# Rail inspection robot with pan-tilt camera

**Who and why**
- Barn operators and substation service firms buy from our catalogue. They want a view of every pen or bay, day and night, without walking rounds.
- The product is a round-bodied robot that hangs under an overhead rail, drives to stored stations, and aims a zoom camera and a fill light.

**Performance**
- Travel at 0.4 m/s or more, round the clock, without charging stops
- Pan endlessly at 30 degrees/s; tilt +-90 degrees at 15 degrees/s; hold the aim without power
- Carry 5 kg below the body, including the camera head and 1.5 kg of extra instruments
- See obstacles both ways; report temperature, humidity and gas

**Limits**
- 370 mm across; 340 mm below the rail at any tilt
- 13 kg without instruments
- 24 V DC, 150 W peak
- Dust, damp, dripping water, air up to 45 C; the camera's view stays clear between visits

**Safety and service**
- It stays up if a roller breaks, stops when the supply is cut, and survives a full-speed run into the line's end.
- The head comes off at one plug while the robot stays on the rail.

**Must fit**
- I-rail 50 wide, 60 high, flange 6, web 5; M6 hanger bolts; 500 mm bends; steps at joints up to 0.2 mm
- Payload face: 48 mm spigot, four M5 on a 64 mm circle
- Head plug: M12, A-coded, 8 ways, IEC 61076-2-101
- Camera block 50 x 60 x 90 mm, four M2, 12 V, 5 W

**Business**
- 150 robots a year
- Works cost: 2,600 euros with one metre of rail
- We are a small machine-building shop. All tooling together may cost 30,000 euros, and one fitter builds each robot with hand tools.

# The design

## Hanging and driving on a 50 mm rail

1. **Loads.** I budget 11.5 kg for the robot and 13 kg with instruments, or 128 N. The hanging frame is designed for 510 N, four times that. Four stainless posts with M5 threads share it at 128 N each.

2. **Rollers above the flange, drive wheel below.** A 60 mm drive wheel on top of the flange would reach 66 mm, above the 60 mm rail, where its hangers need room. Driving one bogie's small load rollers would grip with only 113 / 2 x 0.4 = 23 N. So four acetal rollers carry the robot, and a 60 mm polyurethane wheel presses up on the rail's underside.
   - The arm's spring (1.6 mm wire, 7 coils, 2.7 N/mm) is squeezed by 20 mm and gives 55 N.
   - It acts 190 mm from the pivot and the wheel 78 mm, so the wheel gets 134 N, less about 25 N for the arm's weight.
   - The drive force acts 35 mm above the pivot and turns the arm too, so at a friction of 0.4 the grip is 53 N one way and 37 N the other. Each load roller carries about 60 N.

3. **Travel motor.** Even the 53 N at which the tyre slips needs only 1.6 N m at 30 mm. A 50 W, 3,000 rpm motor with a 19.2:1 gearhead gives about 2.4 N m, and 3,000 / 19.2 x 0.188 m = 29 m/min, or 0.49 m/s. It lies across the robot and drives the wheel by a 1:1 toothed belt. Its driver is set to draw at most 3.5 A from the supply; at 4 A the whole robot could peak at 6.4 A x 24 V = 154 W, over the 150.

4. **Two swivelling bogies.** The king pins stand 54 mm from the middle, so a 500 mm bend turns each bogie by asin(54 / 500) = 6.2 degrees. Four side rollers per bogie steer on the flange's edges, with 0.2 mm of play a side on the straight and 0.13 mm in the bend.

5. **Conductors instead of a battery.** Even 30 W for 24 hours is 720 Wh, or about 5 kg of battery at 150 Wh/kg, which breaks the mass limit. Two copper strips lie flush in the rail's underside. Two brushes per pole bridge the joints, each pressed by 1.4 N.

6. **Stopping and not falling.** End blocks reach 9.5 mm over each side of the flange, 3.5 mm above it, and catch the robot if a roller breaks. A magnet trips a switch 100 mm before the buffer. Braking at 37 N takes 13 x 0.49² / (2 x 37) = 42 mm, which leaves 58 mm for delay. If that fails, the robot brings 1.6 J to the buffer, and a wheel that still drives with 50 N adds about 1 J over the 20 mm stroke. A 2 J buffer would fall 0.6 J short, so it is rated at 4 J; even twice the stroke would bring only 1.6 + 2 x 1 = 3.6 J. Taking 4 J over 20 mm means 200 N on average. At a peak of five times that, 1,000 N acting 19.5 mm off the web pulls the more loaded of the stop's two M5 screws with about 0.8 kN, a tenth of what it bears. The motor's brake closes when power is cut.

## A drum that opens while it hangs

7. **Deck and lower plate** are laser-cut 5 mm aluminium, 85 mm apart. Gearhead, motor, brake and encoder are together 140 mm long and reach about 137 mm from the axis, so they fit a 330 mm drum.

8. **Shells.** The drum's roof passes 2 mm under the rail, so a one-piece cover could only come off downward, after the head. I split it across the rail, and the halves slide off along it. They are PC-ABS, moulded in aluminium tools that open the same way, so the vents need no side cores. Hardened moulds would not suit the tooling budget.

9. **Under-housing.** It joins drum and neck. Milled from solid it would start as 250 x 110 x 51 mm, or 3.8 kg. Sand-cast A356 over one core needs only a cheap pattern.

10. **Looking ahead.** One range sensor faces each way. Its 45 degree view covers 269 mm to each side of its axis at 0.65 m, and the tilted head reaches 254 mm below the front sensor.

## Aiming a camera 72 mm below the housing

11. **Two pods on one cross shaft.** Camera over lamp in one case would be about 138 mm high and 104 deep and sweep sqrt(69² + 52²) = 86 mm. The tilt axis would have to hang 15 mm lower, and the robot would reach 337 mm below the rail, which uses up the 340. Side by side, the pods are 88 mm high and 104 deep. The wiper's hub, the farthest point, sweeps about 71 mm, which just passes under the housing.

12. **Worm drives for both axes.** A belt alone would need a brake to hold the aim. A single-start worm on 60 teeth has a lead angle of 3.6 degrees and should lock itself.
    - 1.5 kg held 60 mm ahead of the tilt axis needs 0.9 N m.
    - The stepper gives 0.1 N m at speed x 2 x 60 x 0.3 = 3.6 N m; the axes are rated at 2.
    - The worm with its bearings and nut takes 52 mm and the motor 28. In line they would fill the 80 mm inside the head before any coupling, so a 2:1 belt folds the drive.
    - The bronze wheels are plain helical. A throated rim would need its own hob.

13. **Through the joints.** The pan shaft is fixed and hollow, with a 12-way slip ring in its 23 mm bore. The camera, wiper and lamp cables pass through the 9 mm bore of the tilt shaft.

14. **Pods.** One extruded section serves both; one tube is simply turned over. End plates bear metal on metal, which fixes the aim and carries heat out, and a 1 mm O-ring outside that land is squeezed by a fifth. A wiper keeps the flush glass clear. Two blind M3 holes in each pod's top and bottom walls take instruments. They are centred on the tilt axis, since 1.5 kg held only ahead of it would load the worm with 0.9 N m; shared between top and bottom, it balances. Instruments on top have less than 72 - 44 = 28 mm below the housing. With its weight 30 mm off the wall, 1.5 kg pulls a screw with 15 x 30 / 40 = 11 N, against about 2 kN for 4 mm of M3 thread. A 1,000 N blow at the buffer throws it sideways with 115 N, so the width of its foot has to be worked out too.

15. **Cooling the head board.** Without help, its converter is estimated at its 125 C limit with all loads on. Vias lead its heat down to a 25 x 25 mm gap pad on the head's floor. The pad is 4.5 mm thick and lifts the board by the 0.3 mm of play in its slots, so it fills 3.8 mm and drops 0.0038 / (3 x 0.000625) = 2.0 K for each watt. A slip film lets the pad slide in with the board.

## How the pieces are made

- Extruded 6063: rail, head body, pod tubes
- Milled 6061: bogies, arm plates, worm brackets, side plates, front plates
- Turned: stainless neck and shafts, aluminium hubs, acetal rollers
- Turned, hardened and ground 42CrMo4: worms; hobbed bronze: their wheels
- Sintered PA12, which needs no tool: guards, board box, front boss, entry ramp
- Laser-cut: deck, lower plate, box lid, rear covers (their O-ring step is milled)
- Bought: motors, bearings, seals, slip ring, camera block, sensors, modem, motor driver

## Building and servicing it

1. Build the bogies and the drive arm; hang them on the deck.
2. Fit boards, box and sensors to the lower plate; join it to the deck's posts.
3. Build the pan joint on the bench and drop it in through the head's roof. Add pan drive, board with its gap pad, slip ring, sides and pods.
4. Fix the under-housing to the neck. Plug the head in while it is held 120 mm low, which its 200 mm service loop allows, then fit four M5 screws through holes in the deck.
5. Slide on the box's lid, close the shells, and feed the robot on over the entry ramp and fit the end stops.

With the shells off, the head leaves by those screws and one M12 plug. Each brush unscrews from below as a cartridge.

## Check against the brief

- Travel speed: met, 0.49 m/s. No charging stops: met by the conductors. Wear in running round the clock: to be tested.
- Pan and tilt: met by calculation; 30 degrees/s takes 5 x 60 x 2 = 600 rpm, and 3.6 N m meets the 0.9 needed. Holding without power: to be tested, since the worms lock only while friction stays above about 0.06. At 2 N m the worm flanks see an estimated 880 MPa and would wear if held there, so instruments should be balanced. Unbalanced ones at 0.9 N m still bring about 670 MPa; if that wears the wheels, they need throated rims.
- Payload: not shown yet. The head is estimated at 3.4 kg, and 3.4 + 1.5 = 4.9 kg is barely under the 5. To be weighed; a heavier head must be lightened. Instruments screw to the pods' top and bottom walls. One on top that reaches more than 72 mm from the tilt axis would limit the tilt both ways. One below that reaches more than 340 - 236 = 104 mm from it would break the depth limit, and beyond 269 - 185 = 84 mm it hangs below the front range sensor's view at 0.65 m.
- Width: met, 330 mm. Depth: met, about 305 mm at the worst tilt.
- Mass: 13.7 kg estimated with a metre of rail, about 11.5 without. To be weighed.
- Power: 5.9 A x 24 V = 142 W if everything peaks together, with the motor driver set to 3.5 A; charging the hold-up capacitors adds 0.23 A and makes it 147 W. That is too close to 150 to call. To be measured; if it is over, the driver's setting must come down.
- Obstacles: not met. On straight rail they are seen from 0.65 m, but nearer, something at head height can be missed. Air readings: a bought module is fitted; which gas it must sense has to be asked of the buyer.
- Dust and drips: to be tested. The head has O-rings and lip seals; the drum has only a foam dust seal below and is open round the trolley above, so a lidded box keeps drips off its boards.
- 45 C: to be tested. With all loads on, the head board's converter is estimated at its 125 C limit without the gap pad. How far the pad brings it down depends on how warm the head's floor gets, and has to be measured.
- Clear view: wiper fitted, to be tested.
- Stored stations and night view: code reader, encoder and six lamps are in place, but untested.
- Roller failure and supply cut: hooks and brake are there, to be tested. End impact: open. The 4 J buffer takes the 1.6 + 1 = 2.6 J if the wheel still drives, but its 1,000 N peak acts at the rail. For each 100 mm that the centre of mass hangs lower, the bogies, 108 mm apart, take up to 1,000 x 100 / 108 = 930 N, over the frame's 510. This has to be worked out, and a softer buffer or a stronger frame fitted. To be tested.
- Head service: met, once the shells are off.
- Rail joints: 4 mm dowels in 4.04 mm slots, aimed at 0.15 mm. To be measured.
- Bends: to be tested; only the straight section is designed. In a 500 mm bend the tyre shifts 3.8 mm sideways, and its edge comes within 0.2 mm of the copper, before 0.13 mm of side play, so the tyre must be narrower.
- Rail section (50 x 60, flange 6, web 5, slot for M6), payload face (48 mm, four M5 on 64), plug (M12, A-coded, 8 ways) and camera block (50 x 60 x 90, four M2): met.
- Cost and tooling: not costed; both must be, against 2,600 and 30,000 euros, before release. Aluminium moulds, the cast housing, the shared pod section and plain worm wheels serve them.
- Assembly by one fitter with hand tools: to be tried.

## Next

Three changes are not in the model that follows, and they hold up the release.

- A second range sensor each way, under the lower plate, which stays up when the head comes off, and aimed down past the head; its angle, its view in bends and what it still misses close to the pods have to be worked out.
- A narrower tyre, which stays off the copper in bends.
- A softer buffer or a stronger frame, once the load of an end impact on the bogies and frame is worked out.

design.py (build123d, millimetres) builds the pieces and their assembly, and ends with product, the parts list, where each made piece names the folder of its shop programs. Its other words: bodies: what moves as one, the first standing still; joins: how the copies of a body hold; joints: a tree, each at 0 in the pose drawn; stops: copies that meet at the end of a range; couples: gears, screws, belts and cables; springs: their two ends; cables: drawn only; order: each copy with the way it comes from, and how far; show: about six seconds of the product at work; stands: false if it is held, hung or bolted down; mounted: what a wall, door or bench holds; carries: the load of its use; yearly: how many are made in a year; spec: the ratings, loads, sizes and flows of such a product; drives: what moves each axis; tools: tool points with their payload. Part 1 of 5:

FILE: design.py
"""Ring-bodied rail inspection robot with a pan-tilt camera and fill light."""

import math
from functools import cache

from build123d import *


# Levels. The rail runs along x, the nose with the bands points to +x, the camera looks along -y.
HEAD_LOW, HEAD_HIGH = -48, 64  # from the tilt axis
TILT_Z = -HEAD_LOW
HEAD_TOP = TILT_Z + HEAD_HIGH
NECK_Z = TILT_Z + 72
DRUM_Z, DRUM_H = TILT_Z + 124, 110
RAIL_Z = DRUM_Z + DRUM_H + 2

# Fits and threads
SLIP = 0.03  # off the shaft, where it slides into a bore
TIGHT = 0.01  # on a shaft and off a seat, for a bearing
LEAD_IN, EDGE_BREAK = 0.4, 0.3
PITCH = {1.6: 0.35, 2: 0.4, 2.5: 0.45, 3: 0.5, 4: 0.7, 5: 0.8, 6: 1, 8: 1.25}
CLEAR = {1.6: 1.8, 2: 2.4, 2.5: 2.9, 3: 3.4, 4: 4.5, 5: 5.5, 6: 6.6}
B625, B696, B6000, B6806, B6903 = (5, 16, 5), (6, 15, 5), (10, 26, 8), (30, 42, 7), (17, 30, 7)  # bore, outside, width
B6000_LIP, B6806_LIP = 22, 39  # the bores of the shoulders that their outer rings stand on
KEY_W, KEY_SEAT, KEY_WAY = 4, 2.5, 1.8  # DIN 6885 key 4 x 4: depth in the shaft and in the hub
BRUSH_GROOVE, PIN_GROOVE, WHEEL_GROOVE, TILT_GROOVE = (2.3, 0.65), (6, 0.8), (11.5, 1.1), (16.2, 1.1)  # diameter and width for DIN 6799 2.3 and 6, DIN 471 12 and 17
PAN_CLIP, PAN_CLIP_RING = (43.2, 1.6), (2.3, 1.5)  # groove and section of a snap ring SB 42, which has no lugs to meet the pan wheel's collar
M5_RELIEF, M30_RELIEF, RELIEF_L = 3.9, 28.5, 2
CORD, CORD_DEPTH, CORD_GROOVE = 1, 0.8, 1.4  # O-rings of 1 mm cord, squeezed by a fifth
SCREW_RING, PAN_RING, SHAFT_RING, POD_RING, NECK_RING = 4, 50, 15, 39, 24  # their bores
FLAT, HEAD_SINK_D = 0.5, 6.5  # under a set screw; the counterbore for an M3 head
DOWEL_D, DOWEL_TIGHT, DOWEL_FREE = 3, 2.98, 3.02

# Rail: one section of the loop, with a T-slot for M6 hanger bolts
RAIL_L, RAIL_W, RAIL_H, RAIL_FLANGE, RAIL_WEB = 1000, 50, 60, 6, 5
RAIL_HEAD_W, RAIL_HEAD_H, T_SLOT = 20, 15, (6.4, 3, 11, 7)  # mouth, lip, room, room's height
POLE_Y, SHEATH_W, SHEATH_H, STRIP_W, STRIP_T = 15, 11, 3, 8, 1.5
TRAVEL = 300
STOP_L, STOP_W, STOP_H, STOP_Z, STOP_HOLES = 30, 30, 25, 22, (9, 22)
BUFFER_D, BUFFER_L, BUFFER_Y, BUFFER_STUD = 20, 30, 22, (6, 10)
OVERRUN, TARGET = 100, (6, 3)
FEED_X, FEED_SIZE, FEED_PITCH = 330, (22, 14, 10), 12  # one terminal on each side of the web, 3 inside the trolley's path
LEAD_X, LEAD_Y, LEAD_D, LEAD_WAY_D, LEAD_HOLE_D = FEED_X + 22, 12.5, 2.3, 4, 3  # where a feed lead goes down to the back of its strip
FISH_H, FISH_T, FISH_HOLES, FISH_DOWELS, FISH_L = 25, 4, (15, 27), (6, 36), 84  # bolts and dowels are measured from the joint
FISH_DOWEL, FISH_TIGHT, FISH_SLOT = (4, 12), 3.98, (5, 4.04)  # pressed into the web; the plates' slots fit it closely in height, and leave it 0.5 each way along the rail
RAMP_L, RAMP_RISE, RAMP_TIP, RAMP_RIB = 42, 4.2, 44, (28, 3)

# Bogies, measured from the king pin and the rail's underside, x outward
BOGIE_X = 54
ROLLER_D, ROLLER_W, ROLLER_LIP, ROLLER_BARB = 24, 8, 1.5, 15.4
SPACER_D, SPACER_L = 7.8, 3.5
AXLE_Z = RAIL_FLANGE + ROLLER_D / 2
GUIDE_X, GUIDE_Y = 30, RAIL_W / 2 + ROLLER_D / 2 + 0.2
BASE_TOP, BASE_T, BASE_IN, BASE_OUT, BASE_W, BASE_NOTCH = -3, 10, -38, 43, 88, (-22, 28)
CHEEK_Y, CHEEK_T, CHEEK_IN, CHEEK_LOW, CHEEK_TOP, CHEEK_FOOT, CHEEK_SCREW_X = 26.5, 8, -19.5, 9.5, 27.5, 32, 9
BLOCK_L, BLOCK_W, BLOCK_TOP, BLOCK_SCREWS = 23, 11, 36, ((26, 14), (26, 21.5))
KING_D, KING_SINK_D, KING_SINK, KING_SPACER = 10, 17, 5.5, 5
PIVOT_SPIGOT, PIVOT_FLANGE, PIVOT_BODY, PIVOT_L, PIVOT_PCD, PIVOT_LIP, PIVOT_FLANGE_T = 30, 46, 32, 18.5, 39, 2, 4
BRUSH_X, BRUSH_D, BRUSH_L, BRUSH_STEM, BRUSH_TAIL_D = 35, 7, 12, 11, 3
BRUSH_TRAVEL, BRUSH_RISE = 2.5, 3  # down to the holder's floor, and up to its clip when worn or off the rail
HOLDER_D, HOLDER_TOP, HOLDER_L, HOLDER_BORE = 12, 1, 29, 7.2  # M12 x 1
HOLDER_RIM, HOLDER_RIM_L, HOLDER_BODY, HOLDER_RELIEF = 14, 3, 11, 10.6
HOLDER_AF, HOLDER_HEX_L = 8, 5  # below the deck: an 8 mm spanner reaches the front pair from ahead, and a box spanner the rear pair from below
BRUSH_SPRING = dict(wire=0.4, outer=6.5, active_coils=8, free_length=25, fitted_length=BRUSH_STEM + BRUSH_TRAVEL)  # 1.4 N, or 37 kPa
SWITCH_L, SWITCH_GAP = 30, 1.5
PAD_Y, PAD_SEAT = 20.5, (8.5, 0.5)  # a nylon screw's domed head 0.4 under the rail keeps each load roller from lifting, and leads in over a step of 1

# Frame
DECK_Z, DECK_T, DECK_L, DECK_W, DECK_R = RAIL_Z - 21, 5, 250, 184, 25
DECK_TOP = DECK_Z + DECK_T
FLOOR_Z, FLOOR_T, FLOOR_D = DRUM_Z + 1, 5, 284
FLOOR_TOP = FLOOR_Z + FLOOR_T
POST_X, POST_Y, POST_AF, POST_TAP = 100, 43, 10, 13
HOUSING_SCREW_X, DRIVER_WAY_D = 113, 10  # the under-housing's screws, and the holes in the deck that reach them
POST_L = DECK_Z - FLOOR_TOP
CABLE_WAY, CABLE_WAY_D = (3, 0), 24
DRAINS, DRAIN_D = ((-85, 90), (85, 90)), 8
SOCKET_AT, SOCKET_THREAD, SOCKET_FLAT, SOCKET_NUT = (3, 30), (16, 1.5, 10), 7.2, (19, 3)  # the head's M12 socket faces down, out of the box: M16 x 1.5 with a flat
CLIP_H, CLIP_AT = 32.5, (-86, -42)  # keeps the rear end switch's cable clear of the travel motor
GUARD_L, GUARD_Y, GUARD_WALL, GUARD_H, GUARD_LIP, GUARD_FOOT, GUARD_SCREW = 172, 58.5, 2.5, 39, 14, 11, (60, 64.5)
READER_Z, READER_SIZE, READER_HOLES, READER_PAD = RAIL_Z + 14, (22, 12, 14), 28, 4

# Travel drive, measured from the wheel's axis
WHEEL_D, WHEEL_W, HUB_D, WHEEL_BORE = 60, 14, 48, 12
WHEEL_Z = RAIL_Z - WHEEL_D / 2
ARM_Y, ARM_T, ARM_R, ARM_BOSS_R, ARM_LOBE_R = 25, 10, 10, 17, 26
ARM_PIVOT, ARM_TAIL, MOTOR_AT = (78, -5), (-112, -5), (-56, -42)
ARM_PIN_D, BUSH_D, HANGER_L, HANGER_T, HANGER_HOLES, HANGER_GAP = 8, 10, 30, 10, 20, 1
BAR_L, BAR_H, BAR_HOLES, BAR_EYE = 18, 18, 10, 8
ARM_SPRING = dict(wire=1.6, outer=16, active_coils=7, free_length=52, fitted_length=32)
SEAT_D, SEAT_T, SEAT_SPIGOT, ARM_DROP = 20, 3, 11, 4
GEAR_D, GEAR_L, GEAR_PILOT, GEAR_PCD, GEAR_SHAFT, GEAR_SHAFT_L = 42, 40, 25, 35, 8, 28
MOTOR_L, BRAKE_L, ENCODER_L, TENSION = 60, 25, 15, 1
HTD = dict(teeth=16, pitch=5, under=0.57, groove=1.4, width=11, flange=28, hub=20, hub_l=6, screw=(4, 6), bore=GEAR_SHAFT)  # HTD 5M, 9 wide
PULLEY_Y = ARM_Y + ARM_T + 1

# Drum
DRUM_D, DRUM_EDGE, DRUM_WALL, DRUM_MOUTH = 330, 8, 3, 292
DRUM_TOP_T, DRUM_LIP_T, DRAFT = 1.9, 2.4, 1 / 90  # at the seam; both thicken toward nose and tail
DRUM_INSIDE_R = 1.5  # in the corners behind both chamfers
SEAM_X, SEAM = 17, 1.2
HATCH_L, HATCH_W = 208, 122  # the opening for the trolley
SHELL_SCREW_Y, SHELL_POSTS = 78, {12: 10, 11: 100}  # each stand-off's length and its distance from the seam
BANDS, BAND_ARC, BAND_T, BAND_LAP = ((48, 75), (21, 34.5)), 150, 2, 4  # from the drum's underside
PILLAR_W, PILLAR_EYE_W = 54, 16  # parts the bands at the nose
VENT_W, VENT_STEP, VENT_HEIGHTS = 8, 7.2, (47, 42, 37, 32, 27)  # their sides run along the mould's pull
FILTER_ARC, FILTER_H, FILTER_T = 68, 52, 2
SEAL_T, SEAL_SQUEEZE = 4, 1.5
BOSS_H, BOSS_W, BOSS_FACE, BOSS_R, BOSS_BACK, BOSS_NOTCH, BOSS_SCREWS = 25.5, 108, 75, 141, 104, (14, 7), (30, -117)
BOSS_DRAFT, BOSS_BEVEL, BOSS_FACET = 2, 8, (47, 7, 11)  # where a corner facet meets the top, and how far the corner lies back before and after it is cut
AIR_AT, AIR_SIZE, AIR_HOLES, AIR_WAY = (0, -120), (40, 18, 10), 32, (0, -127)

# Electrics in the drum
STANDOFF_D, STANDOFF_L, BOARD_T = 4.2, 10, 1.6
BOARD_Z = FLOOR_Z + STANDOFF_L
POWER_AT, POWER_SIZE = (54, 0), (70, 90)
CONTROL_AT, CONTROL_SIZE = (4, -91), (110, 62)
BOARD_EDGE = 4
DRIVER_AT, DRIVER_SIZE, DRIVER_HOLES = (25, 87), (86, 55, 24), 78
MODEM_AT, MODEM_SIZE, MODEM_HOLES = (-66, 0), (55, 60, 20), 44
RANGER_X, RANGER_SIZE, RANGER_HOLES, RANGER_Z = 145, (13, 20, 38), 30, (DRUM_Z + 61, DRUM_Z + 31)
STAND_T, STAND_W, STAND_FOOT, STAND_H, STAND_SCREW = 2, 24, 22, 77, (128, 6)

# The box that keeps brush dust and drips off both boards and the cable way
BOX_LEFT, BOX_RIGHT, BOX_FRONT, BOX_BACK, BOX_STEP = -55, 92, -135, 49, (-14, -57.5)  # it steps in round the travel motor and its belt
BOX_OUTLINE = [(BOX_RIGHT, BOX_BACK), (BOX_STEP[0], BOX_BACK), BOX_STEP, (BOX_LEFT, BOX_STEP[1]), (BOX_LEFT, -125), (-30, BOX_FRONT), (30, BOX_FRONT), (63, -125), (BOX_RIGHT, -96)]
BOX_H, BOX_WALL, BOX_FOOT, BOX_FEET = 40, 2, (12, 2), ((-19, -20), (80, 54), (-60, -85))
LID_T, LID_EAVES, LID_HOOKS, LID_SCREWS = 1.5, 1, (10, 64), ((-24, -130), (24, -130))
NOTCHES = {  # each cable enters close under the lid: x, y and its diameter
    "front plus": (BOX_RIGHT, -2.5, 2), "front minus": (BOX_RIGHT, 2.5, 2), "front switch": (BOX_RIGHT, -26, 2.5), "front ranger": (BOX_RIGHT, -75, 2.5),
    "rear plus": (BOX_STEP[0], 21.5, 2), "rear minus": (BOX_STEP[0], 26.5, 2), "rear switch": (BOX_LEFT, -66, 2.5), "rear ranger": (BOX_LEFT, -105, 2.5),
    "brake": (-8, BOX_BACK, 2.5), "encoder": (-2, BOX_BACK, 3), "reader": (20, BOX_BACK, 2.5), "commands": (34, BOX_BACK, 3), "driver": (48, BOX_BACK, 4)}

# Under-housing and neck, measured from the neck's seat
HOUSING_L, HOUSING_W, HOUSING_H, HOUSING_R, HOUSING_WALL = 250, 110, 51, 8, 4
V_FLAT, V_RISE, V_BLEND, V_EDGE, KEEL_W, KEEL_Z = 42, 15, 150, 1.5, 56, 4
CAST_DRAFT, POCKET_DRAFT, CAST_R = 1, 2, 3  # its walls lean by a degree
HOUSING_FLOOR, HOUSING_SEAT, HOUSING_SEAT_D, WEEP_AT, WEEP_D = 5, 6, 76, (0, 43), 4
HOUSING_GAP, HOUSING_GASKET = FLOOR_Z - NECK_Z - HOUSING_H, 2.5
NECK_D, NECK_T, NECK_SPIGOT, NECK_SPIGOT_L, NECK_PCD, NECK_BORE = 78, 7, 48, 7, 64, 23  # the payload face: 48 H7/e8, which passes the slip ring's flange, and four M5 on 64
NECK_PLAY, NECK_WAY_D = 0.07, 7  # the pan hub's screws go in through holes in the collar
SLIP_RING_D, SLIP_RING_L, SLIP_RING_FLANGE, SLIP_RING_PCD, ROTOR_D, ROTOR_L, ROTOR_FLAT_L = 22, 40, 44, 32, 8, 20, 8
SOCKET_COLLAR, SOCKET_OUT, PLUG_THREAD, PLUG_D, PLUG_DROP, PLUG_REACH = (18, 4), 12, (12, 1, 7), 15, 15, 30  # M12 to IEC 61076-2-101
HEAD_LEAD_D, CLAMP_AT, CLAMP_POST, CLAMP_EYE, CLAMP_T, CLAMP_W = 5, (31, -9), 16, 9, 1.5, 9  # a clamp on a stand-off keeps any pull off the slip ring's wires
DOG_D, DOG_W, DOG_REACH, DOG_GAP = 12, 4, 10.5, 0.1  # on the slip ring's rotor; it passes the neck's bore
FORK_W, FORK_TIP, FORK_PLAY = 11, 7, 0.2

# Head body, measured from the tilt axis
HEAD_W, HEAD_D, HEAD_R, HEAD_WALL, HEAD_ROOF = 90, 118, 5, 4.5, 8
SIDE_T, SIDE_RIM, SIDE_BOSS_D, SIDE_STEP, GASKET_W, GASKET_T, SQUEEZED = 5, 1.5, 36, 3, 1.7, 1, 0.8
SIDE_SCREWS = [(y, z) for y in (-51, 51) for z in (-40, 55)]
HEAD_BOARD_AT, HEAD_BOARD_SIZE = (0, 18, -40), (79, 50)
HEAD_PAD_AT, HEAD_PAD_SIZE = (-7, 0), (25, 25)  # under the head board's converter

# Pan joint and worm drives
PAN_HUB_D, PAN_BODY_D, PAN_HUB_L, PAN_FLANGE_D, PAN_FLANGE_T, PAN_HUB_PCD = 52, 48, 22.5, 70, 3, 61  # the pan wheel passes the hub's seat in the roof
PAN_SEAL, TILT_SEAL = (35, 42, 4), (17, 25, 4)
PAN_BEARING_Z = HEAD_TOP - PAN_SEAL[2] - 1
PAN_WHEEL_Z, PAN_COLLAR_D, LOCK_D, LOCK_T, LOCK_SLOT, PAN_THREAD_L = HEAD_TOP - 27, 36, 37, 5, (4, 1.5), 7
MODULE, TEETH, WHEEL_FACE, BACKLASH, WORM_D, WORM_L = 0.8, 60, 8, 0.05, 12.8, 18  # both meshes are run in, and packed with a tacky synthetic worm-gear grease
WORM_LEAD = math.pi * MODULE
LEAD_ANGLE = math.degrees(math.atan(MODULE / WORM_D))
WHEEL_R = MODULE * TEETH / 2 / math.cos(math.radians(LEAD_ANGLE))
CENTRES = WHEEL_R + WORM_D / 2
LUG_IN, LUG_OUT, LUG_R, LUG_BACK, BRACKET_H, BRACKET_BASE, BRACKET_FRONT = 15, 22, 10, 14, 15, 5, -3.5
BRACKET_SCREW, BRACKET_DOWEL = (18, 10), (9, 10)  # two dowels set the mesh
WORM_FLANGE, WORM_FLANGE_T, WORM_NECK, WORM_END, WORM_TAIL = 17, 1.2, 8, 29, 37
WORM_SEAT = B696[0] + 0.006  # k5
WORM_SHOULDER = LUG_OUT + WORM_FLANGE_T - B696[2]
SHIM = (5.05, 10, 0.5)  # DIN 988 5 x 10 x 0.5
NEMA, NEMA_L, NEMA_HOLES, NEMA_PILOT, NEMA_SHAFT, NEMA_SHAFT_L, NEMA_PLATE, BELT_SPAN = 42, 28, 31, 22, 5, 20, 5, 33.6  # NEMA 17
GT2 = dict(teeth=16, pitch=2, under=0.25, groove=0.55, width=7, flange=13, hub=13, hub_l=5, screw=(3, 4), bore=NEMA_SHAFT)  # GT2, 6 wide
GT2_WORM = GT2 | dict(teeth=32, flange=25, hub=14)
FLAG_R, FLAG_D, FLAG_L, FLAG_OUT = 20.5, 3, 10, 5
TILT_RANGE, TILT_STOP, STOP_BOSS_D, STOP_PIN_OUT = 90, 93, 48, 3
ORIGIN_X, ORIGIN_W, ORIGIN_T, ORIGIN_TIP, FORK_T = 17.5, 6, 5, 7.5, 1.5
FLAG_AT = (ORIGIN_X, math.sqrt(FLAG_R**2 - ORIGIN_X**2))

# Tilt shaft
TILT_D, TILT_BORE, TILT_END, TILT_SLOT = 17, 9, 57, (-25.5, 11, 7)
TILT_PLAY = 0.015  # one diameter from end to end: wheel, bearings and hubs slide on, and either side plate draws off by hand
TILT_WHEEL_X = HEAD_W / 2 - SIDE_T - BRACKET_H
TILT_BEARING_X = HEAD_W / 2 - SIDE_T - B6903[2]
DIMPLE_D, SHAFT_RING_X, CABLE_CHANNEL = 3, 49, (6, 4)  # the channel leads the camera's cables out sideways, below the hub's face

# Pods, measured from the window's centre on the front face, x outward
LENS_X, POD_IN, POD_OUT, POD_TALL, POD_SHORT, POD_D = 82.5, -36, 30.5, 88, 78, 104
POD_R, POD_NOSE_R, POD_EDGE, POD_SEAM = 2, 5, 1, 0.3
POD_WALLS, POD_LIPS = (4.5, 4, 7), (2, 0, 4.5)  # inner side, outer side, top and bottom
POD_SHOULDER_R, TIE_WAY_D = 3, 3.8
FRONT_T, REAR_T = 9.2, 4
TIES = [(x, s * y) for x, y in ((-15, 33.5), (17, 31.8)) for s in (-1, 1)]
POD_HUB_D, POD_HUB_T, POD_SPIGOT, POD_HUB_PCD = 44, 6, 24, 34
INSTRUMENT_PITCH, INSTRUMENT_TAP = 40, 4  # blind M3 holes in the top and bottom walls
WINDOW_D, WINDOW_BEVEL, RING_T, GLASS_D, GLASS_T, APERTURE = 49, 2, 3.5, 32, 2, 46
LAMP_SINK = 1.5
ZOOM_W, ZOOM_H, ZOOM_L, ZOOM_BARREL, ZOOM_BARREL_L, ZOOM_FRONT = 50, 60, 90, 45, 36, 4  # the standard 50 x 60 x 90 block
ZOOM_PORT = (16, 16, 12)  # the corner that holds its socket
ZOOM_SCREWS = [(x, z) for x in (-8, 8) for z in (-46, -78)]
CRADLE_W, CRADLE_T, CRADLE_L, CRADLE_EARS, CRADLE_SCREWS = 25, 3, 74, (44, 6.4, 5), ((-18, -26.4), (18, -26.4))
WIPER_AT, WIPER_L, WIPER_W, WIPER_T, WIPER_GAP, BLADE_L, BLADE_H = (24.5, 29), 63, 5, 3, 8, 52, 3
WIPER_HUB, WIPER_LIFT, HUB_GROOVE = (9, 12.5, 7.5), 1.2, 0.25
LEAF_W, LEAF_T, LEAF_R, LEAF_SET, LEAF_RISE = 4, 0.3, 2, 11, 3  # bent 11 degrees further than it sits, it presses with 1 N, and 0.25 N more for each mm of lift
LEAF_Y, LEAF_SCREWS = (3.5, -7, -51, -60), (-53.5, -57.5)  # its ends and bends; held so, it presses on the middle of the blade
WIPER_SWEEP, WIPER_LUG, LUG_ANGLE, LUG_SLOT = 80, (5.5, 2, 2.7), -52, (2.4, 2)  # the lug's radius, diameter and length, and its slot's width and depth
N20, N20_SINK, N20_SHAFT, N20_FLAT = (10, 12, 31), 4, 10, 8  # the N20 gear motor with its encoder, and its 3 mm D-shaft
SLEEVE_D, SLEEVE_L = 5, 3.5  # on the wiper's hub: it covers the shaft's flat and runs in the O-ring
WIPER_BORE, O_RING_SEAT, GLAND_BORE, GLAND_T = SLEEVE_D + 0.2, (SLEEVE_D + 1.7, 1.3), SLEEVE_D + 0.4, 1
N20_SCREWS, N20_HEAD_D, N20_BOSS_D = ((0, -4.5), (0, 4.5)), 3, 4.1
MOUNT_W, MOUNT_Y, MOUNT_FLOOR, MOUNT_FOOT, MOUNT_SCREWS = 11, (7, -6.3, -8.5, -15), 1.5, 3, ((-2.7, -11.8), (2.7, -11.8))  # along y: its end, both faces of its riser, its foot's end
LAMPS = {"large": (12.5, 16.5), "small": (9, 10.5), "spot": (5, 7)}  # lens and the reflector's rim
INFRARED_LARGE, INFRARED_SMALL, WHITE_LARGE, WHITE_SPOT = ((-10.5, 10), (-10.5, -10)), ((4.5, 16.5), (15.5, 7)), (10.5, -10), (0.5, -19.5)
EYE_AT, EYE_D = (-25, 30), 5.5
TIE_L, TIE_TAP, TIE_WASHER = 104, 6.2, (3.2, 7, 1)  # the nuts take 0.5 N m
LAMP_GAP, LAMP_PAD_T, LAMP_SCREWS = 4, 5, ((-26, -19), (-26, 19), (21.5, -21.5), (21.5, 21.5))

# Sockets on the boards, from each board's centre
POWER_PORTS = {"front brushes": (28, 0), "rear brushes": (-29, 24), "driver": (-6, 33), "control": (8, -39), "modem": (-29, 8), "head": (-29, -6)}
CONTROL_PORTS = {"power": (38, 25), "driver": (21, 25), "front switch": (4, 25), "modem": (-9, 25), "head": (-22, 25), "rear switch": (-38, 25),
                 "front ranger": (38, -25), "reader": (23, -25), "air": (8, -25), "encoder": (-9, -25), "brake": (-23, -25), "rear ranger": (-37, -25)}
HEAD_PORTS = {"slip ring": (16, -1.5), "camera": (-35, -5), "lamp": (-28.5, -2), "wiper": (-35, 11), "tilt motor": (-8, -19), "pan motor": (4, 19), "pan origin": (20, 19), "tilt origin": (-27, -19)}
LAMP_PORT = (-16, 0)

UP, DOWN, RIGHT, LEFT, BACK, FRONT = (0, 0, 1), (0, 0, -1), (1, 0, 0), (-1, 0, 0), (0, 1, 0), (0, -1, 0)
ON, UNDER = (Align.CENTER, Align.CENTER, Align.MIN), (Align.CENTER, Align.CENTER, Align.MAX)
SIDES = (-1, 1)


def at(point, z=UP, x=None):
    """A place whose z axis points along z."""
    return Plane(origin=point, x_dir=x or (BACK if abs(z[0]) > 0.9 else RIGHT), z_dir=z).location


def ring_of(pcd, count, start=45):
    turns = [math.radians(start + 360 * k / count) for k in range(count)]
    return [(pcd / 2 * math.cos(t), pcd / 2 * math.sin(t)) for t in turns]


def corners(length, width, centre=(0, 0)):
    return [(centre[0] + i * length / 2, centre[1] + j * width / 2) for i in SIDES for j in SIDES]


def board_holes(size, centre=(0, 0)):
    return corners(size[0] - 2 * BOARD_EDGE, size[1] - 2 * BOARD_EDGE, centre)


# Features: each is cut down from the places that are active.
def bore(d, depth, lead_in=0):
    Cylinder(d / 2, depth, align=UNDER, mode=Mode.SUBTRACT)
    if lead_in:
        Cone(d / 2, d / 2 + lead_in, lead_in, align=UNDER, mode=Mode.SUBTRACT)


def tapped(d, depth):
    """A blind thread, with its core drilled on."""
    bore(d, depth)
    bore(d - PITCH[d], depth + 2 * PITCH[d])


def countersunk(d, depth):
    """For an ISO 10642 head."""
    bore(CLEAR[d], depth, (2.24 * d - CLEAR[d]) / 2)


def turned(*points):
    """Revolves an outline of (diameter, z) about z."""
    revolve(Plane.XZ * Face(Wire.make_polygon([(d / 2, z) for d, z in points])), Axis.Z)


# ---------------------------------------------------------------- standard parts
def shank(d, length):
    turned((0, 0), (d, 0), (d, 0.12 * d - length), (0.76 * d, -length), (0, -length))


def socket(across, top, depth):
    extrude(Plane.XY.offset(top) * Face(Wire.make_polygon(ring_of(across / math.cos(math.pi / 6), 6, 0))), -depth, dir=UP, mode=Mode.SUBTRACT)


@cache
def make_cap_screw(d, length):
    head, key = {1.6: (3, 1.5), 2: (3.8, 1.5), 2.5: (4.5, 2), 3: (5.5, 2.5), 4: (7, 3), 5: (8.5, 4)}[d]
    with BuildPart() as screw:
        shank(d, length)
        turned((0, 0), (head, 0), (head, 0.9 * d), (head - 0.16 * d, d), (0, d))
        socket(key, d, 0.55 * d)
    return screw.part


def make_hexagon_screw(d, length):
    with BuildPart() as screw:
        shank(d, length)
        with BuildSketch():
            RegularPolygon(5 * d / 6, 6, major_radius=False)
        extrude(amount=2 * d / 3)
    return screw.part


@cache
def make_button_screw(d, length):
    head, high, key = 1.9 * d, 0.55 * d, {2.5: 1.5, 3: 2, 4: 2.5, 5: 3}[d]
    with BuildPart() as screw:
        shank(d, length)
        turned((0, 0), (head, 0), (head, 0.15 * high), (0.84 * head, 0.55 * high), (0.45 * head, high), (0, high))
        socket(key, high, 0.6 * high)
    return screw.part


@cache
def make_pan_screw(d, length):
    high = {1.6: 1.3, 2.5: 2.1, 4: 3.1}[d]
    with BuildPart() as screw:
        shank(d, length)
        turned((0, 0), (2 * d, 0), (2 * d, 0.4 * high), (1.7 * d, 0.75 * high), (1.2 * d, high), (0, high))
        with Locations((0, 0, high)), PolarLocations(0, 2, angular_range=180):
            Box(d, 0.2 * d, 0.55 * high, align=UNDER, mode=Mode.SUBTRACT)
    return screw.part


@cache
def make_sunk_screw(d, length):
    with BuildPart() as screw:
        shank(d, length)
        turned((0, 0), (2.24 * d, 0), (d, -0.62 * d), (0, -0.62 * d))
        socket(0.65 * d, 0, 0.44 * d)
    return screw.part


@cache
def make_small_sunk_screw(d, length):
    """ISO 7046, with a cross recess."""
    with BuildPart() as screw:
        shank(d, length)
        turned((0, 0), (N20_HEAD_D, 0), (d, (d - N20_HEAD_D) / 2), (0, (d - N20_HEAD_D) / 2))
        with PolarLocations(0, 2, angular_range=180):
            Box(0.8 * d, 0.2 * d, 0.3 * d, align=UNDER, mode=Mode.SUBTRACT)
    return screw.part


@cache
def make_set_screw(d, length):
    with BuildPart() as screw:
        shank(d, length)
        socket(d / 2, 0, 0.39 * length)
    return screw.part


@cache
def make_cone_screw(d, length):
    """Set screw ISO 4027, with a point of 90 degrees."""
    with BuildPart() as screw:
        turned((0, 0), (d, 0), (d, 0.4 * d - length), (0.2 * d, -length), (0, -length))
        socket(d / 2, 0, 0.7 * d)
    return screw.part


@cache
def make_tapping_screw(d, length):
    with BuildPart() as screw:
        turned((0, 0.83 * d), (1.24 * d, 0.83 * d), (1.9 * d, 0.48 * d), (1.9 * d, 0), (d, 0), (d, 0.8 * d - length), (0.2 * d, -length), (0, -length))
    return screw.part


@cache
def make_nut(d, across, high, collar=0):
    with BuildPart() as nut:
        with BuildSketch():
            RegularPolygon(across / 2, 6, major_radius=False)
        extrude(amount=high)
        if collar:
            turned((0, high), (0.94 * across, high), (0.8 * across, high + collar), (0, high + collar))
        Hole(d / 2)
    return nut.part


@cache
def make_dome_nut():
    """DIN 1587 M3."""
    with BuildPart() as nut:
        add(make_nut(3, 5.5, 2.4))
        turned((0, 6), (2.6, 5.6), (4.6, 4.6), (5.2, 3.4), (5.2, 2.4), (3, 2.4), (3, 4), (0, 4))
    return nut.part


@cache
def make_shell_post(length, stud=6):
    """Hexagon stand-off, M4, male and female."""
    with BuildPart() as post:
        with BuildSketch():
            RegularPolygon(3.5, 6, major_radius=False)
        extrude(amount=length)
        shank(4, stud)
        with Locations((0, 0, length)):
            bore(4, 8)
    return post.part


def make_tie_rod():
    with BuildPart() as rod:
        shank(3, TIE_L)
    return rod.part


@cache
def make_ring(inside, outside, length):
    """A washer, stand-off, seal or coil spring."""
    with BuildPart() as ring:
        Cylinder(outside / 2, length, align=ON)
        Hole(inside / 2)
    return ring.part


@cache
def make_dowel(d, length):
    with BuildPart() as pin:
        Cylinder(d / 2, length, align=ON)
        chamfer(pin.edges().filter_by(GeomType.CIRCLE), d / 10)
    return pin.part


@cache
def make_circlip(inside, outside, thick, gap):
    with BuildPart() as clip:
        with BuildSketch():
            Circle(outside / 2)
            Circle(inside / 2, mode=Mode.SUBTRACT)
            Rectangle(outside, gap, align=(Align.MIN, Align.CENTER), mode=Mode.SUBTRACT)
        extrude(amount=thick)
    return clip.part


@cache
def make_key(length):
    with BuildPart() as key:
        with BuildSketch():
            SlotOverall(length, KEY_W)
        extrude(amount=KEY_W)
    return key.part


@cache
def make_inner_ring(size):
    d, outside, wide = size
    land = d + 0.32 * (outside - d)
    with BuildPart() as ring:
        turned((d + 0.5, 0), (land, 0), (land, wide), (d + 0.5, wide), (d, wide - 0.25), (d, 0.25))
    return ring.part


@cache
def make_outer_ring(size, flange=0):
    """With its balls and seals, which lie below its faces."""
    d, outside, wide = size
    seal, land = d + 0.32 * (outside - d) + 0.1, outside - 0.32 * (outside - d)
    with BuildPart() as ring:
        turned((seal, 0.3), (land, 0.3), (land, 0), (outside - 0.5, 0), (outside, 0.25), (outside, wide - 0.25), (outside - 0.5, wide), (land, wide), (land, wide - 0.3), (seal, wide - 0.3))
        if flange:
            turned((land, wide - WORM_FLANGE_T), (flange, wide - WORM_FLANGE_T), (flange, wide), (land, wide))
    return ring.part


@cache
def make_lip_seal(size):
    d, outside, wide = size
    with BuildPart() as seal:
        turned((outside, 0), (outside, wide), (d + 1, wide), (d, 1.6), (d, 1), (d + 2, 0.6), (d + 2.6, wide - 1.2), (outside - 2, wide - 1.2), (outside - 2, 0))
    return seal.part


def make_king_pin():
    """Shoulder screw ISO 7379, 10 x 25, M8."""
    with BuildPart() as pin:
        turned((0, 7), (15, 7), (16, 6.5), (16, 0), (KING_D, 0), (KING_D, -25), (8, -25), (8, -37), (6, -38), (0, -38))
        socket(5, 7, 4)
    return pin.part


def make_bush():
    """Flanged plain bearing 8 x 10 x 10."""
    with BuildPart() as bush:
        turned((ARM_PIN_D, HANGER_GAP), (15, HANGER_GAP), (15, 0), (BUSH_D + 0.06, 0), (BUSH_D + 0.06, 1 - ARM_T), (ARM_PIN_D, 1 - ARM_T))
    return bush.part


def belt_radius(belt):
    return belt["teeth"] * belt["pitch"] / math.pi / 2 - belt["under"]


def belt_start(belt):
    return belt["hub_l"] + 1


def pulley_screw(belt):
    """The set screw's place in a pulley: its tip bears on the shaft's flat."""
    return at((belt["bore"] / 2 - FLAT + belt["screw"][1], 0, belt["hub_l"] / 2), RIGHT)


def make_pulley(belt):
    r, start = belt_radius(belt), belt_start(belt)
    with BuildPart() as pulley:
        Cylinder(belt["hub"] / 2, belt["hub_l"], align=ON)
        with Locations((0, 0, start - 1), (0, 0, start + belt["width"])):
            Cylinder(belt["flange"] / 2, 1, align=ON)
        with BuildSketch(Plane.XY.offset(start)):
            Circle(r)
            with PolarLocations(r - belt["groove"] / 3, belt["teeth"]):
                Circle(belt["groove"], mode=Mode.SUBTRACT)
        extrude(amount=belt["width"])
        Hole(belt["bore"] / 2)
        with Locations(at((belt["hub"] / 2, 0, belt["hub_l"] / 2), RIGHT)):
            bore(belt["screw"][0], belt["hub"] / 2)
    return pulley.part


def make_belt(belt, span, driven=None):
    near, far = belt_radius(belt), belt_radius(driven or belt)
    lean = math.asin((near - far) / span)
    with BuildPart() as loop:
        with BuildSketch(Plane.XY.offset(belt_start(belt) + 0.5)):
            for back, mode in ((0.35 * belt["pitch"], Mode.ADD), (0, Mode.SUBTRACT)):
                (a, b), (c, d) = [[(x + r * math.sin(lean), s * r * math.cos(lean)) for s in SIDES] for x, r in ((0, near + back), (span, far + back))]
                with BuildLine():
                    Line(a, c)
                    ThreePointArc(c, (span + far + back, 0), d)
                    Line(d, b)
                    ThreePointArc(b, (-near - back, 0), a)
                make_face(mode=mode)
        extrude(amount=belt["width"] - 1)
    return loop.part


def make_motor_shaft(d, inside, length, flat):
    with BuildPart() as shaft:
        with Locations((0, 0, -inside)):
            Cylinder(d / 2, inside + length, align=ON)
        with Locations((d - FLAT, 0, length)):
            Box(d, d, flat, align=UNDER, mode=Mode.SUBTRACT)
    return shaft.part


def motor_block(top, length):
    with BuildSketch(Plane.XY.offset(top)) as section:
        Rectangle(NEMA, NEMA)
        chamfer(section.vertices(), 4)
    return extrude(section.sketch, -length, mode=Mode.PRIVATE)


def make_stepper():
    with BuildPart() as motor:
        add(motor_block(0, NEMA_L))
        Cylinder(NEMA_PILOT / 2, 2, align=ON)
        with Locations((0, 0, 2)):
            bore(NEMA_SHAFT + 0.1, NEMA_L - 2)
        with GridLocations(NEMA_HOLES, NEMA_HOLES, 2, 2):
            bore(3, 4.5)
    return motor.part


def make_gearhead():
    with BuildPart() as case:
        turned((0, 2), (GEAR_PILOT, 2), (GEAR_PILOT, 0), (GEAR_D, 0), (GEAR_D, -GEAR_L), (0, -GEAR_L))
        with Locations((0, 0, 2)):
            bore(GEAR_SHAFT + 0.1, 22)
        with Locations(*ring_of(GEAR_PCD, 4)):
            bore(4, 8)
    return case.part


def make_travel_motor():
    with BuildPart() as motor:
        add(motor_block(0, MOTOR_L))
    return motor.part


def make_can(d, length):
    """The brake's or the encoder's case."""
    with BuildPart() as can:
        Cylinder(d / 2, length, align=UNDER)
        chamfer(can.edges().sort_by(Axis.Z)[0], 1.5)
    return can.part


def make_buffer():
    d, long = BUFFER_STUD
    with BuildPart() as buffer:
        turned((0, BUFFER_L), (BUFFER_D - 2, BUFFER_L), (BUFFER_D, BUFFER_L - 2), (BUFFER_D, 0), (d, 0), (d, -long), (0, -long))
    return buffer.part


BRUSH_CLIP_Z = BASE_TOP - HOLDER_L - BRUSH_RISE
BRUSH_TIP = BRUSH_CLIP_Z - 2


def make_brush():
    """The carbon stands on a brass stem, whose tail passes through the holder's floor and takes a clip."""
    d, step, (neck, wide) = BRUSH_TAIL_D, -BRUSH_L - BRUSH_STEM, BRUSH_GROOVE
    with BuildPart() as brush:
        turned((0, 0), (BRUSH_D - 1.4, 0), (BRUSH_D, -0.7), (BRUSH_D, -BRUSH_L), (4.5, -BRUSH_L), (4.5, step), (d, step),
               (d, BRUSH_CLIP_Z), (neck, BRUSH_CLIP_Z), (neck, BRUSH_CLIP_Z - wide), (d, BRUSH_CLIP_Z - wide), (d, BRUSH_TIP), (0, BRUSH_TIP))
    return brush.part


def make_unit(size, holes, d, depth):
    """A boxed unit that stands on z = 0, with two tapped holes in that face."""
    with BuildPart() as unit:
        Box(*size, align=ON)
        fillet(unit.edges().filter_by(Axis.Z), 2)
        with Locations(*[at((s * holes / 2, 0, 0), DOWN) for s in SIDES]):
            bore(d, depth)
    return unit.part


def make_eared_unit(size, holes, d):
    """A boxed unit on a base that has a screw hole at each end."""
    with BuildPart() as unit:
        Box(holes + 3 * d, size[1], 2, align=ON)
        Box(min(size[0], holes - 2.6 * d), size[1], size[2], align=ON)
        with Locations(*[(s * holes / 2, 0, 2) for s in SIDES]):
            bore(CLEAR[d], 2)
    return unit.part


def make_ranger():
    with BuildPart() as ranger:
        add(make_unit(RANGER_SIZE[::-1], RANGER_HOLES, 3, 6))
        with Locations(*[(s * 6, 0, RANGER_SIZE[0]) for s in SIDES]):
            bore(7, 1, 0.8)
    return ranger.part


def make_origin_switch():
    with BuildPart() as switch:
        with Locations((0, ORIGIN_TIP - CENTRES, 0)):
            Box(ORIGIN_W, CENTRES - ORIGIN_TIP + LUG_BACK, ORIGIN_T, align=(Align.CENTER, Align.MIN, Align.MAX))
        with Locations((0, BRACKET_SCREW[1])):
            bore(CLEAR[2.5], ORIGIN_T)
        with Locations((0, FLAG_AT[1] - CENTRES)):
            bore(3, 0.6)
    return switch.part


def make_slip_ring():
    with BuildPart() as stator:
        Cylinder(SLIP_RING_FLANGE / 2, 2.5, align=ON)
        Cylinder(SLIP_RING_D / 2, SLIP_RING_L, align=UNDER)
        with Locations(*[(x, y, 2.5) for x, y in ring_of(SLIP_RING_PCD, 3, 90)]):
            bore(CLEAR[3], 2.5)
        with Locations((0, 0, -6)):
            bore(ROTOR_D + 0.1, SLIP_RING_L)
    return stator.part


def make_slip_ring_rotor():
    with BuildPart() as rotor:
        turned((0, 6.5 - SLIP_RING_L), (ROTOR_D, 6.5 - SLIP_RING_L), (ROTOR_D, ROTOR_L - 1.2), (ROTOR_D - 2.4, ROTOR_L), (0, ROTOR_L))
        with Locations((ROTOR_D - FLAT, 0, ROTOR_L)):
            Box(ROTOR_D, ROTOR_D, ROTOR_FLAT_L, align=UNDER, mode=Mode.SUBTRACT)
    return rotor.part


def make_cable_bush():
    """Lines the lamp's end of the tilt shaft; z = 0 is its mouth."""
    with BuildPart() as bush:
        turned((TILT_BORE + 2, 0), (TILT_BORE, -1), (TILT_BORE, -6), (TILT_BORE - 1.2, -6), (TILT_BORE - 1.2, -0.8), (TILT_BORE + 0.4, 0))
    return bush.part


def make_way_bush():
    """Lines the cable way in the lower plate; its flange stands on z = 0."""
    d = CABLE_WAY_D
    with BuildPart() as bush:
        turned((d - 3, 1.5), (d + 3, 1.5), (d + 3, 0), (d, 0), (d, -FLOOR_T), (d - 1, -FLOOR_T - 1.5), (d - 4, -FLOOR_T - 1.5), (d - 5, -FLOOR_T), (d - 5, 0.5))
    return bush.part


def make_head_socket():
    """Its collar lies under the lower plate, which is z = 0; the wires leave at the top."""
    (d, _, long), (across, high), (mouth, _, deep) = SOCKET_THREAD, SOCKET_COLLAR, PLUG_THREAD
    with BuildPart() as socket_body:
        turned((0, long), (d - 1.5, long), (d, long - 0.75), (d, 0), (PLUG_D, 0), (PLUG_D, -SOCKET_OUT), (0, -SOCKET_OUT))
        with Locations((SOCKET_FLAT, 0, 0)):
            Box(d, d, long, align=(Align.MIN, Align.CENTER, Align.MIN), mode=Mode.SUBTRACT)
        with BuildSketch():
            RegularPolygon(across / 2, 6, major_radius=False)
        extrude(amount=-high)
        with Locations(at((0, 0, -SOCKET_OUT), DOWN)):
            bore(mouth, deep + 1)
    return socket_body.part


def make_head_plug():
    """Angled, with its coupling screw; z = 0 is the socket's mouth, and the lead leaves along x."""
    d, _, long = PLUG_THREAD
    with BuildPart() as plug:
        turned((0, long), (d - 1, long), (d, long - 0.5), (d, 0), (PLUG_D, 0), (PLUG_D, -8), (d, -8), (d, -PLUG_DROP - d / 2), (0, -PLUG_DROP - d / 2))
        with Locations(at((0, 0, -PLUG_DROP), RIGHT)):
            Cone(d / 2 - 0.5, HEAD_LEAD_D / 2 + 1.5, PLUG_REACH, align=ON)
    return plug.part


def make_lead_clamp():
    """A P-clip; the lead runs along x through its eye."""
    with BuildPart() as clamp:
        with BuildSketch(Plane.YZ):
            with Locations((-CLAMP_W / 2, 0)):
                Rectangle(CLAMP_EYE + CLAMP_W / 2, 2 * CLAMP_T, align=(Align.MIN, Align.MIN))
            with Locations((CLAMP_EYE, HEAD_LEAD_D / 2 + CLAMP_T)):
                Circle(HEAD_LEAD_D / 2 + CLAMP_T)
                Circle(HEAD_LEAD_D / 2, mode=Mode.SUBTRACT)
        extrude(amount=CLAMP_W / 2, both=True)
        with Locations((0, 0, 2 * CLAMP_T)):
            bore(CLEAR[4], 2 * CLAMP_T)
    return clamp.part


def make_cable_clip():
    """Self-adhesive; the cables run along x through its ring."""
    with BuildPart() as clip:
        Box(16, 16, 1.5, align=ON)
        Cylinder(2, CLIP_H - 5.5, align=ON)
        with BuildSketch(Plane.YZ):
            with Locations((0, CLIP_H)):
                Circle(6.75)
                Circle(5.25, mode=Mode.SUBTRACT)
        extrude(amount=2.25, both=True)
    return clip.part


def make_slot_grommet():
    with BuildPart() as grommet:
        with BuildSketch(Plane.XY.offset(TILT_BORE / 2 - 0.5)):
            SlotOverall(*TILT_SLOT[1:])
            SlotOverall(TILT_SLOT[1] - 1, TILT_SLOT[2] - 1, mode=Mode.SUBTRACT)
        extrude(amount=(TILT_D - TILT_BORE) / 2 + 1)
    return grommet.part


def make_zoom_block():
    """Lens barrel and case; z = 0 is its front."""
    with BuildPart() as block:
        turned((0, -8), (20, -8), (30, -3), (31, -1), (ZOOM_BARREL - 4, -1), (ZOOM_BARREL - 3, 0), (ZOOM_BARREL, 0), (ZOOM_BARREL, -ZOOM_BARREL_L), (0, -ZOOM_BARREL_L))
        with Locations((0, 0, -ZOOM_L)):
            Box(ZOOM_W, ZOOM_H, ZOOM_L - ZOOM_BARREL_L, align=ON)
        with Locations((ZOOM_W / 2, ZOOM_H / 2, -ZOOM_L)):
            Box(*ZOOM_PORT, align=(Align.MAX, Align.MAX, Align.MIN), mode=Mode.SUBTRACT)
        with Locations(*[at((x, -ZOOM_H / 2, z + ZOOM_FRONT), FRONT) for x, z in ZOOM_SCREWS]):
            bore(2, 4)
    return block.part


def make_front_lens():
    with BuildPart() as lens:
        with BuildSketch(Plane.XZ):
            with BuildLine():
                Polyline((0, -0.5), (0, -8), (10, -8), (15, -3))
                RadiusArc((15, -3), (0, -0.5), -46)
            make_face()
        revolve(axis=Axis.Z)
    return lens.part


def make_wiper_motor():
    with BuildPart() as motor:
        Box(N20[0], N20[1], 9, align=UNDER)
        with BuildSketch():
            Circle(N20[1] / 2)
            Rectangle(N20[0], N20[1], mode=Mode.INTERSECT)
        extrude(amount=-N20[2])
        bore(3.1, 6)
        with Locations(*N20_SCREWS):
            bore(1.6, 2.5)
    return motor.part


@cache
def make_o_ring(inside):
    with BuildPart() as ring:
        Torus((inside + CORD) / 2, CORD / 2)
    return ring.part


@cache
def make_glass():
    with BuildPart() as glass:
        Cylinder(GLASS_D / 2 - 0.1, GLASS_T, align=UNDER)
    return glass.part


@cache
def make_collimator(kind):
    (d, rim), long = LAMPS[kind], FRONT_T - LAMP_SINK + LAMP_GAP - 2.5
    top, d = (d - rim) / 2, d - 0.1
    with BuildPart() as lens:
        turned((0, top - 0.5), (0.55 * d, top - 0.5), (0.65 * d, top), (d, top), (d, -6), (4, -long), (0, -long))
    return lens.part

# ---------------------------------------------------------------- rail
def rail_section():
    mouth, lip, room, high = T_SLOT
    low = (Align.CENTER, Align.MIN)
    with BuildSketch() as section:
        Rectangle(RAIL_W, RAIL_FLANGE, align=low)
        Rectangle(RAIL_WEB, RAIL_H - RAIL_HEAD_H, align=low)
        with Locations((0, RAIL_H - RAIL_HEAD_H)):
            Rectangle(RAIL_HEAD_W, RAIL_HEAD_H, align=low)
        fillet([v for v in section.vertices() if abs(abs(v.X) - RAIL_WEB / 2) < 0.1], 3)
        with Locations((0, RAIL_H - lip - high)):
            Rectangle(room, high, align=low, mode=Mode.SUBTRACT)
            Rectangle(mouth, RAIL_H, align=low, mode=Mode.SUBTRACT)
        with Locations(*[(s * POLE_Y, 0) for s in SIDES]):
            Rectangle(SHEATH_W + 0.2, SHEATH_H, align=low, mode=Mode.SUBTRACT)
        fillet([v for v in section.vertices() if abs(v.X) > RAIL_HEAD_W / 2 - 0.1 and v.Y > RAIL_FLANGE - 0.1 or abs(v.X) > RAIL_W / 2 - 0.1], 0.8)
    return section.sketch


STOP_X = TRAVEL + BOGIE_X + BASE_OUT + BUFFER_L
TARGET_X = TRAVEL - OVERRUN + BOGIE_X + BRUSH_X
RAIL_HOLES = [(s * x, STOP_Z) for s in SIDES for x in [STOP_X + x for x in STOP_HOLES] + [RAIL_L / 2 - x for x in FISH_HOLES]]
FISH_BOLTS, FISH_PINS = [[s * x for s in SIDES for x in places] for places in (FISH_HOLES, FISH_DOWELS)]
RAIL_PINS = [s * (RAIL_L / 2 - x) for s in SIDES for x in FISH_DOWELS]
FEED_HOLES = [(i * FEED_X, STOP_Z + j * FEED_PITCH / 2) for i in SIDES for j in SIDES]


def make_rail():
    """Sections butt, joined by two fishplates. Two dowels in each end, reamed in a jig that lies on the running face, hold the joint level within 0.15.
    Each section has its own feed, and the two brushes of a pole bridge the joint."""
    with BuildPart() as rail:
        extrude(Plane.YZ * rail_section(), RAIL_L / 2, both=True)
        with Locations(*[at((x, -RAIL_WEB / 2, z), FRONT) for x, z in RAIL_HOLES]):
            bore(CLEAR[5], RAIL_WEB)
        with Locations(*[at((x, -RAIL_WEB / 2, STOP_Z), FRONT) for x in RAIL_PINS]):
            bore(FISH_TIGHT, RAIL_WEB, 0.3)
        with Locations(*[at((x, -RAIL_WEB / 2, z), FRONT) for x, z in FEED_HOLES]):
            bore(CLEAR[3], RAIL_WEB)
        with Locations(*[at((s * TARGET_X, 0, 0), DOWN) for s in SIDES]):  # magnets for the end switches
            bore(TARGET[0] + 0.1, TARGET[1])
        with Locations(*[at((s * LEAD_X, s * LEAD_Y, SHEATH_H), DOWN) for s in SIDES]):
            bore(LEAD_WAY_D, RAIL_FLANGE - SHEATH_H)
    return rail.part


def make_fishplate():
    """Its four slots lie in one line, so the dowels set the joint's level whatever their spacing."""
    with BuildPart() as plate:
        Box(FISH_L, FISH_H, FISH_T, align=ON)
        with BuildSketch():
            with Locations(*[(x, 0) for x in FISH_PINS]):
                SlotOverall(*FISH_SLOT)
        extrude(amount=FISH_T, mode=Mode.SUBTRACT)
        chamfer(plate.faces().sort_by(Axis.Z)[0].inner_wires().edges(), EDGE_BREAK)
        with Locations(*[(x, 0, FISH_T) for x in FISH_BOLTS]):
            bore(CLEAR[5], FISH_T)
    return plate.part


def make_entry_ramp():
    """Takes the place of the next section at an open end, or of one lifted out of the loop, and presses brushes and drive wheel down as the robot is slid on."""
    behind = (Align.MAX, Align.CENTER, Align.MIN)
    with BuildPart() as ramp:
        with BuildSketch(Plane.XZ):
            Polygon((0, 0), (0, RAIL_FLANGE), (-RAMP_L, RAIL_FLANGE), (-RAMP_L, RAMP_RISE), align=None)
        extrude(amount=RAIL_W / 2, both=True)
        with BuildSketch():
            Polygon((0, -RAIL_W / 2), (0, RAIL_W / 2), (-RAMP_L, RAMP_TIP / 2), (-RAMP_L, -RAMP_TIP / 2), align=None)
        extrude(amount=RAIL_FLANGE, mode=Mode.INTERSECT)
        with Locations((0, 0, RAIL_FLANGE)):
            Box(RAMP_L, *RAMP_RIB, align=behind)
            Box(RAMP_L, RAIL_WEB, STOP_Z + FISH_H / 2 - RAIL_FLANGE, align=behind)
        with Locations(*[at((-x, -RAIL_WEB / 2, STOP_Z), FRONT) for x in FISH_HOLES]):
            bore(CLEAR[5], RAIL_WEB)
    return ramp.part


def sheath_section():
    with BuildSketch() as section:
        Rectangle(SHEATH_W, SHEATH_H, align=(Align.CENTER, Align.MIN))
        Rectangle(STRIP_W + 0.2, STRIP_T, align=(Align.CENTER, Align.MIN), mode=Mode.SUBTRACT)
    return section.sketch


def make_conductor_sheath():
    with BuildPart() as sheath:
        extrude(Plane.YZ * sheath_section(), RAIL_L / 2, both=True)
        with Locations((LEAD_X, LEAD_Y - POLE_Y, SHEATH_H)):
            bore(LEAD_HOLE_D, SHEATH_H)
    return sheath.part


def make_conductor():
    with BuildPart() as strip:
        Box(RAIL_L, STRIP_W, STRIP_T, align=ON)
    return strip.part


def make_end_stop():
    """Lies on the web with z = 0; its buffer's face is x = 0."""
    with BuildPart() as stop:
        Box(STOP_L, STOP_H, STOP_W, align=(Align.MIN, Align.CENTER, Align.MIN))
        with Locations(*[at((x, 0, 0), DOWN) for x in STOP_HOLES]):
            tapped(5, 9)
        with Locations(at((0, 0, BUFFER_Y - RAIL_WEB / 2), LEFT)):
            tapped(BUFFER_STUD[0], BUFFER_STUD[1] + 2)
    return stop.part


# ---------------------------------------------------------------- bogies
def make_bogie_base():
    with BuildPart() as base:
        with BuildSketch() as outline:
            with Locations(((BASE_IN + BASE_OUT) / 2, 0)):
                Rectangle(BASE_OUT - BASE_IN, BASE_W)
            with Locations((BASE_NOTCH[0], 0)):  # room for the drive wheel
                Rectangle(BASE_W, BASE_NOTCH[1], align=(Align.MAX, Align.CENTER), mode=Mode.SUBTRACT)
            fillet(outline.vertices(), 6)
        extrude(amount=-BASE_T)
        bore(KING_SINK_D, KING_SINK)
        bore(KING_D, BASE_T)
        with Locations(*corners(2 * GUIDE_X, 2 * GUIDE_Y)):
            bore(5, BASE_T)
        with Locations(*corners(2 * CHEEK_SCREW_X, 2 * CHEEK_Y + CHEEK_T)):
            bore(CLEAR[4], BASE_T)
        with Locations(*[(BRUSH_X, s * POLE_Y) for s in SIDES]):  # M12 x 1 for the brush holders
            bore(HOLDER_D, BASE_T)
        with Locations(*[(0, s * PAD_Y) for s in SIDES]):
            bore(*PAD_SEAT)
            bore(4, BASE_T)
        with Locations((BRUSH_X, 0)):  # M8 x 1 for the end switch
            bore(8, BASE_T)
    return base.part


def make_cheek():
    """Lies flat: y is up on the robot, z its thickness."""
    foot = CHEEK_FOOT / 2
    with BuildPart() as cheek:
        with BuildSketch() as outline:
            Polygon((-foot, BASE_TOP), (foot, BASE_TOP), (foot, CHEEK_LOW), (BASE_OUT, CHEEK_LOW), (BASE_OUT, CHEEK_TOP), (CHEEK_IN, CHEEK_TOP), (CHEEK_IN, CHEEK_LOW), (-foot, CHEEK_LOW), align=None)
            fillet([v for v in outline.vertices() if abs(abs(v.X) - foot) < 0.1 and v.Y > 0], 3.2)
        extrude(amount=CHEEK_T / 2, both=True)
        with Locations((0, AXLE_Z, CHEEK_T / 2)):
            bore(5, CHEEK_T)
        with Locations(*[(x, y, CHEEK_T / 2) for x, y in BLOCK_SCREWS]):
            bore(CLEAR[3], CHEEK_T)
        with Locations(*[at((s * CHEEK_SCREW_X, BASE_TOP, 0), FRONT) for s in SIDES]):
            tapped(4, 12)
    return cheek.part


def make_end_block():
    """Reaches over the rail's flange as an anti-drop hook, and meets the buffer."""
    with BuildPart() as block:
        with Locations((BASE_OUT, CHEEK_LOW)):
            Box(BLOCK_L, BLOCK_TOP - CHEEK_LOW, BLOCK_W, align=(Align.MAX, Align.MIN, Align.CENTER))
        fillet(block.edges().filter_by(Axis.Z), 1)
        with Locations(*[(x, y, BLOCK_W / 2) for x, y in BLOCK_SCREWS]):
            bore(3, BLOCK_W)
    return block.part


ROLLER_SEAT, ROLLER_GROOVE = B625[1] - 0.08, (ROLLER_W - ROLLER_LIP - B625[2] - 0.1, ROLLER_W - ROLLER_LIP)


def make_roller():
    """Its bearing snaps in between a barb and a lip."""
    d, seat, (near, far) = ROLLER_D, ROLLER_SEAT, ROLLER_GROOVE
    with BuildPart() as roller:
        turned((ROLLER_BARB + 1, 0), (d - 1, 0), (d, 0.5), (d, ROLLER_W - 0.5), (d - 1, ROLLER_W), (seat - 2.5, ROLLER_W), (seat - 2.5, far), (seat, far), (seat, near), (ROLLER_BARB, near), (ROLLER_BARB, 0.9))
    return roller.part


def make_roller_spacer():
    return make_ring(5.1, SPACER_D, SPACER_L)


def make_king_spacer():
    return make_ring(KING_D + 0.1, 14, KING_SPACER)


def make_pivot_housing():
    """Its flange lies under the deck; its lip hangs on the upper bearing."""
    seat, spigot, under = B6000[1] - TIGHT, PIVOT_SPIGOT - 0.2, -DECK_T - PIVOT_FLANGE_T
    with BuildPart() as housing:
        turned((B6000_LIP, 0), (spigot - 1, 0), (spigot, -0.5), (spigot, -DECK_T), (PIVOT_FLANGE, -DECK_T), (PIVOT_FLANGE, under), (PIVOT_BODY, under), (PIVOT_BODY, -PIVOT_L),
               (seat + 1, -PIVOT_L), (seat, 0.5 - PIVOT_L), (seat, -PIVOT_LIP), (B6000_LIP, -PIVOT_LIP))
        with Locations(*[(x, y, -DECK_T) for x, y in ring_of(PIVOT_PCD, 4)]):
            bore(CLEAR[3], PIVOT_FLANGE_T)
    return housing.part


BRUSH_FLOOR = -BRUSH_L - BRUSH_STEM - BRUSH_TRAVEL
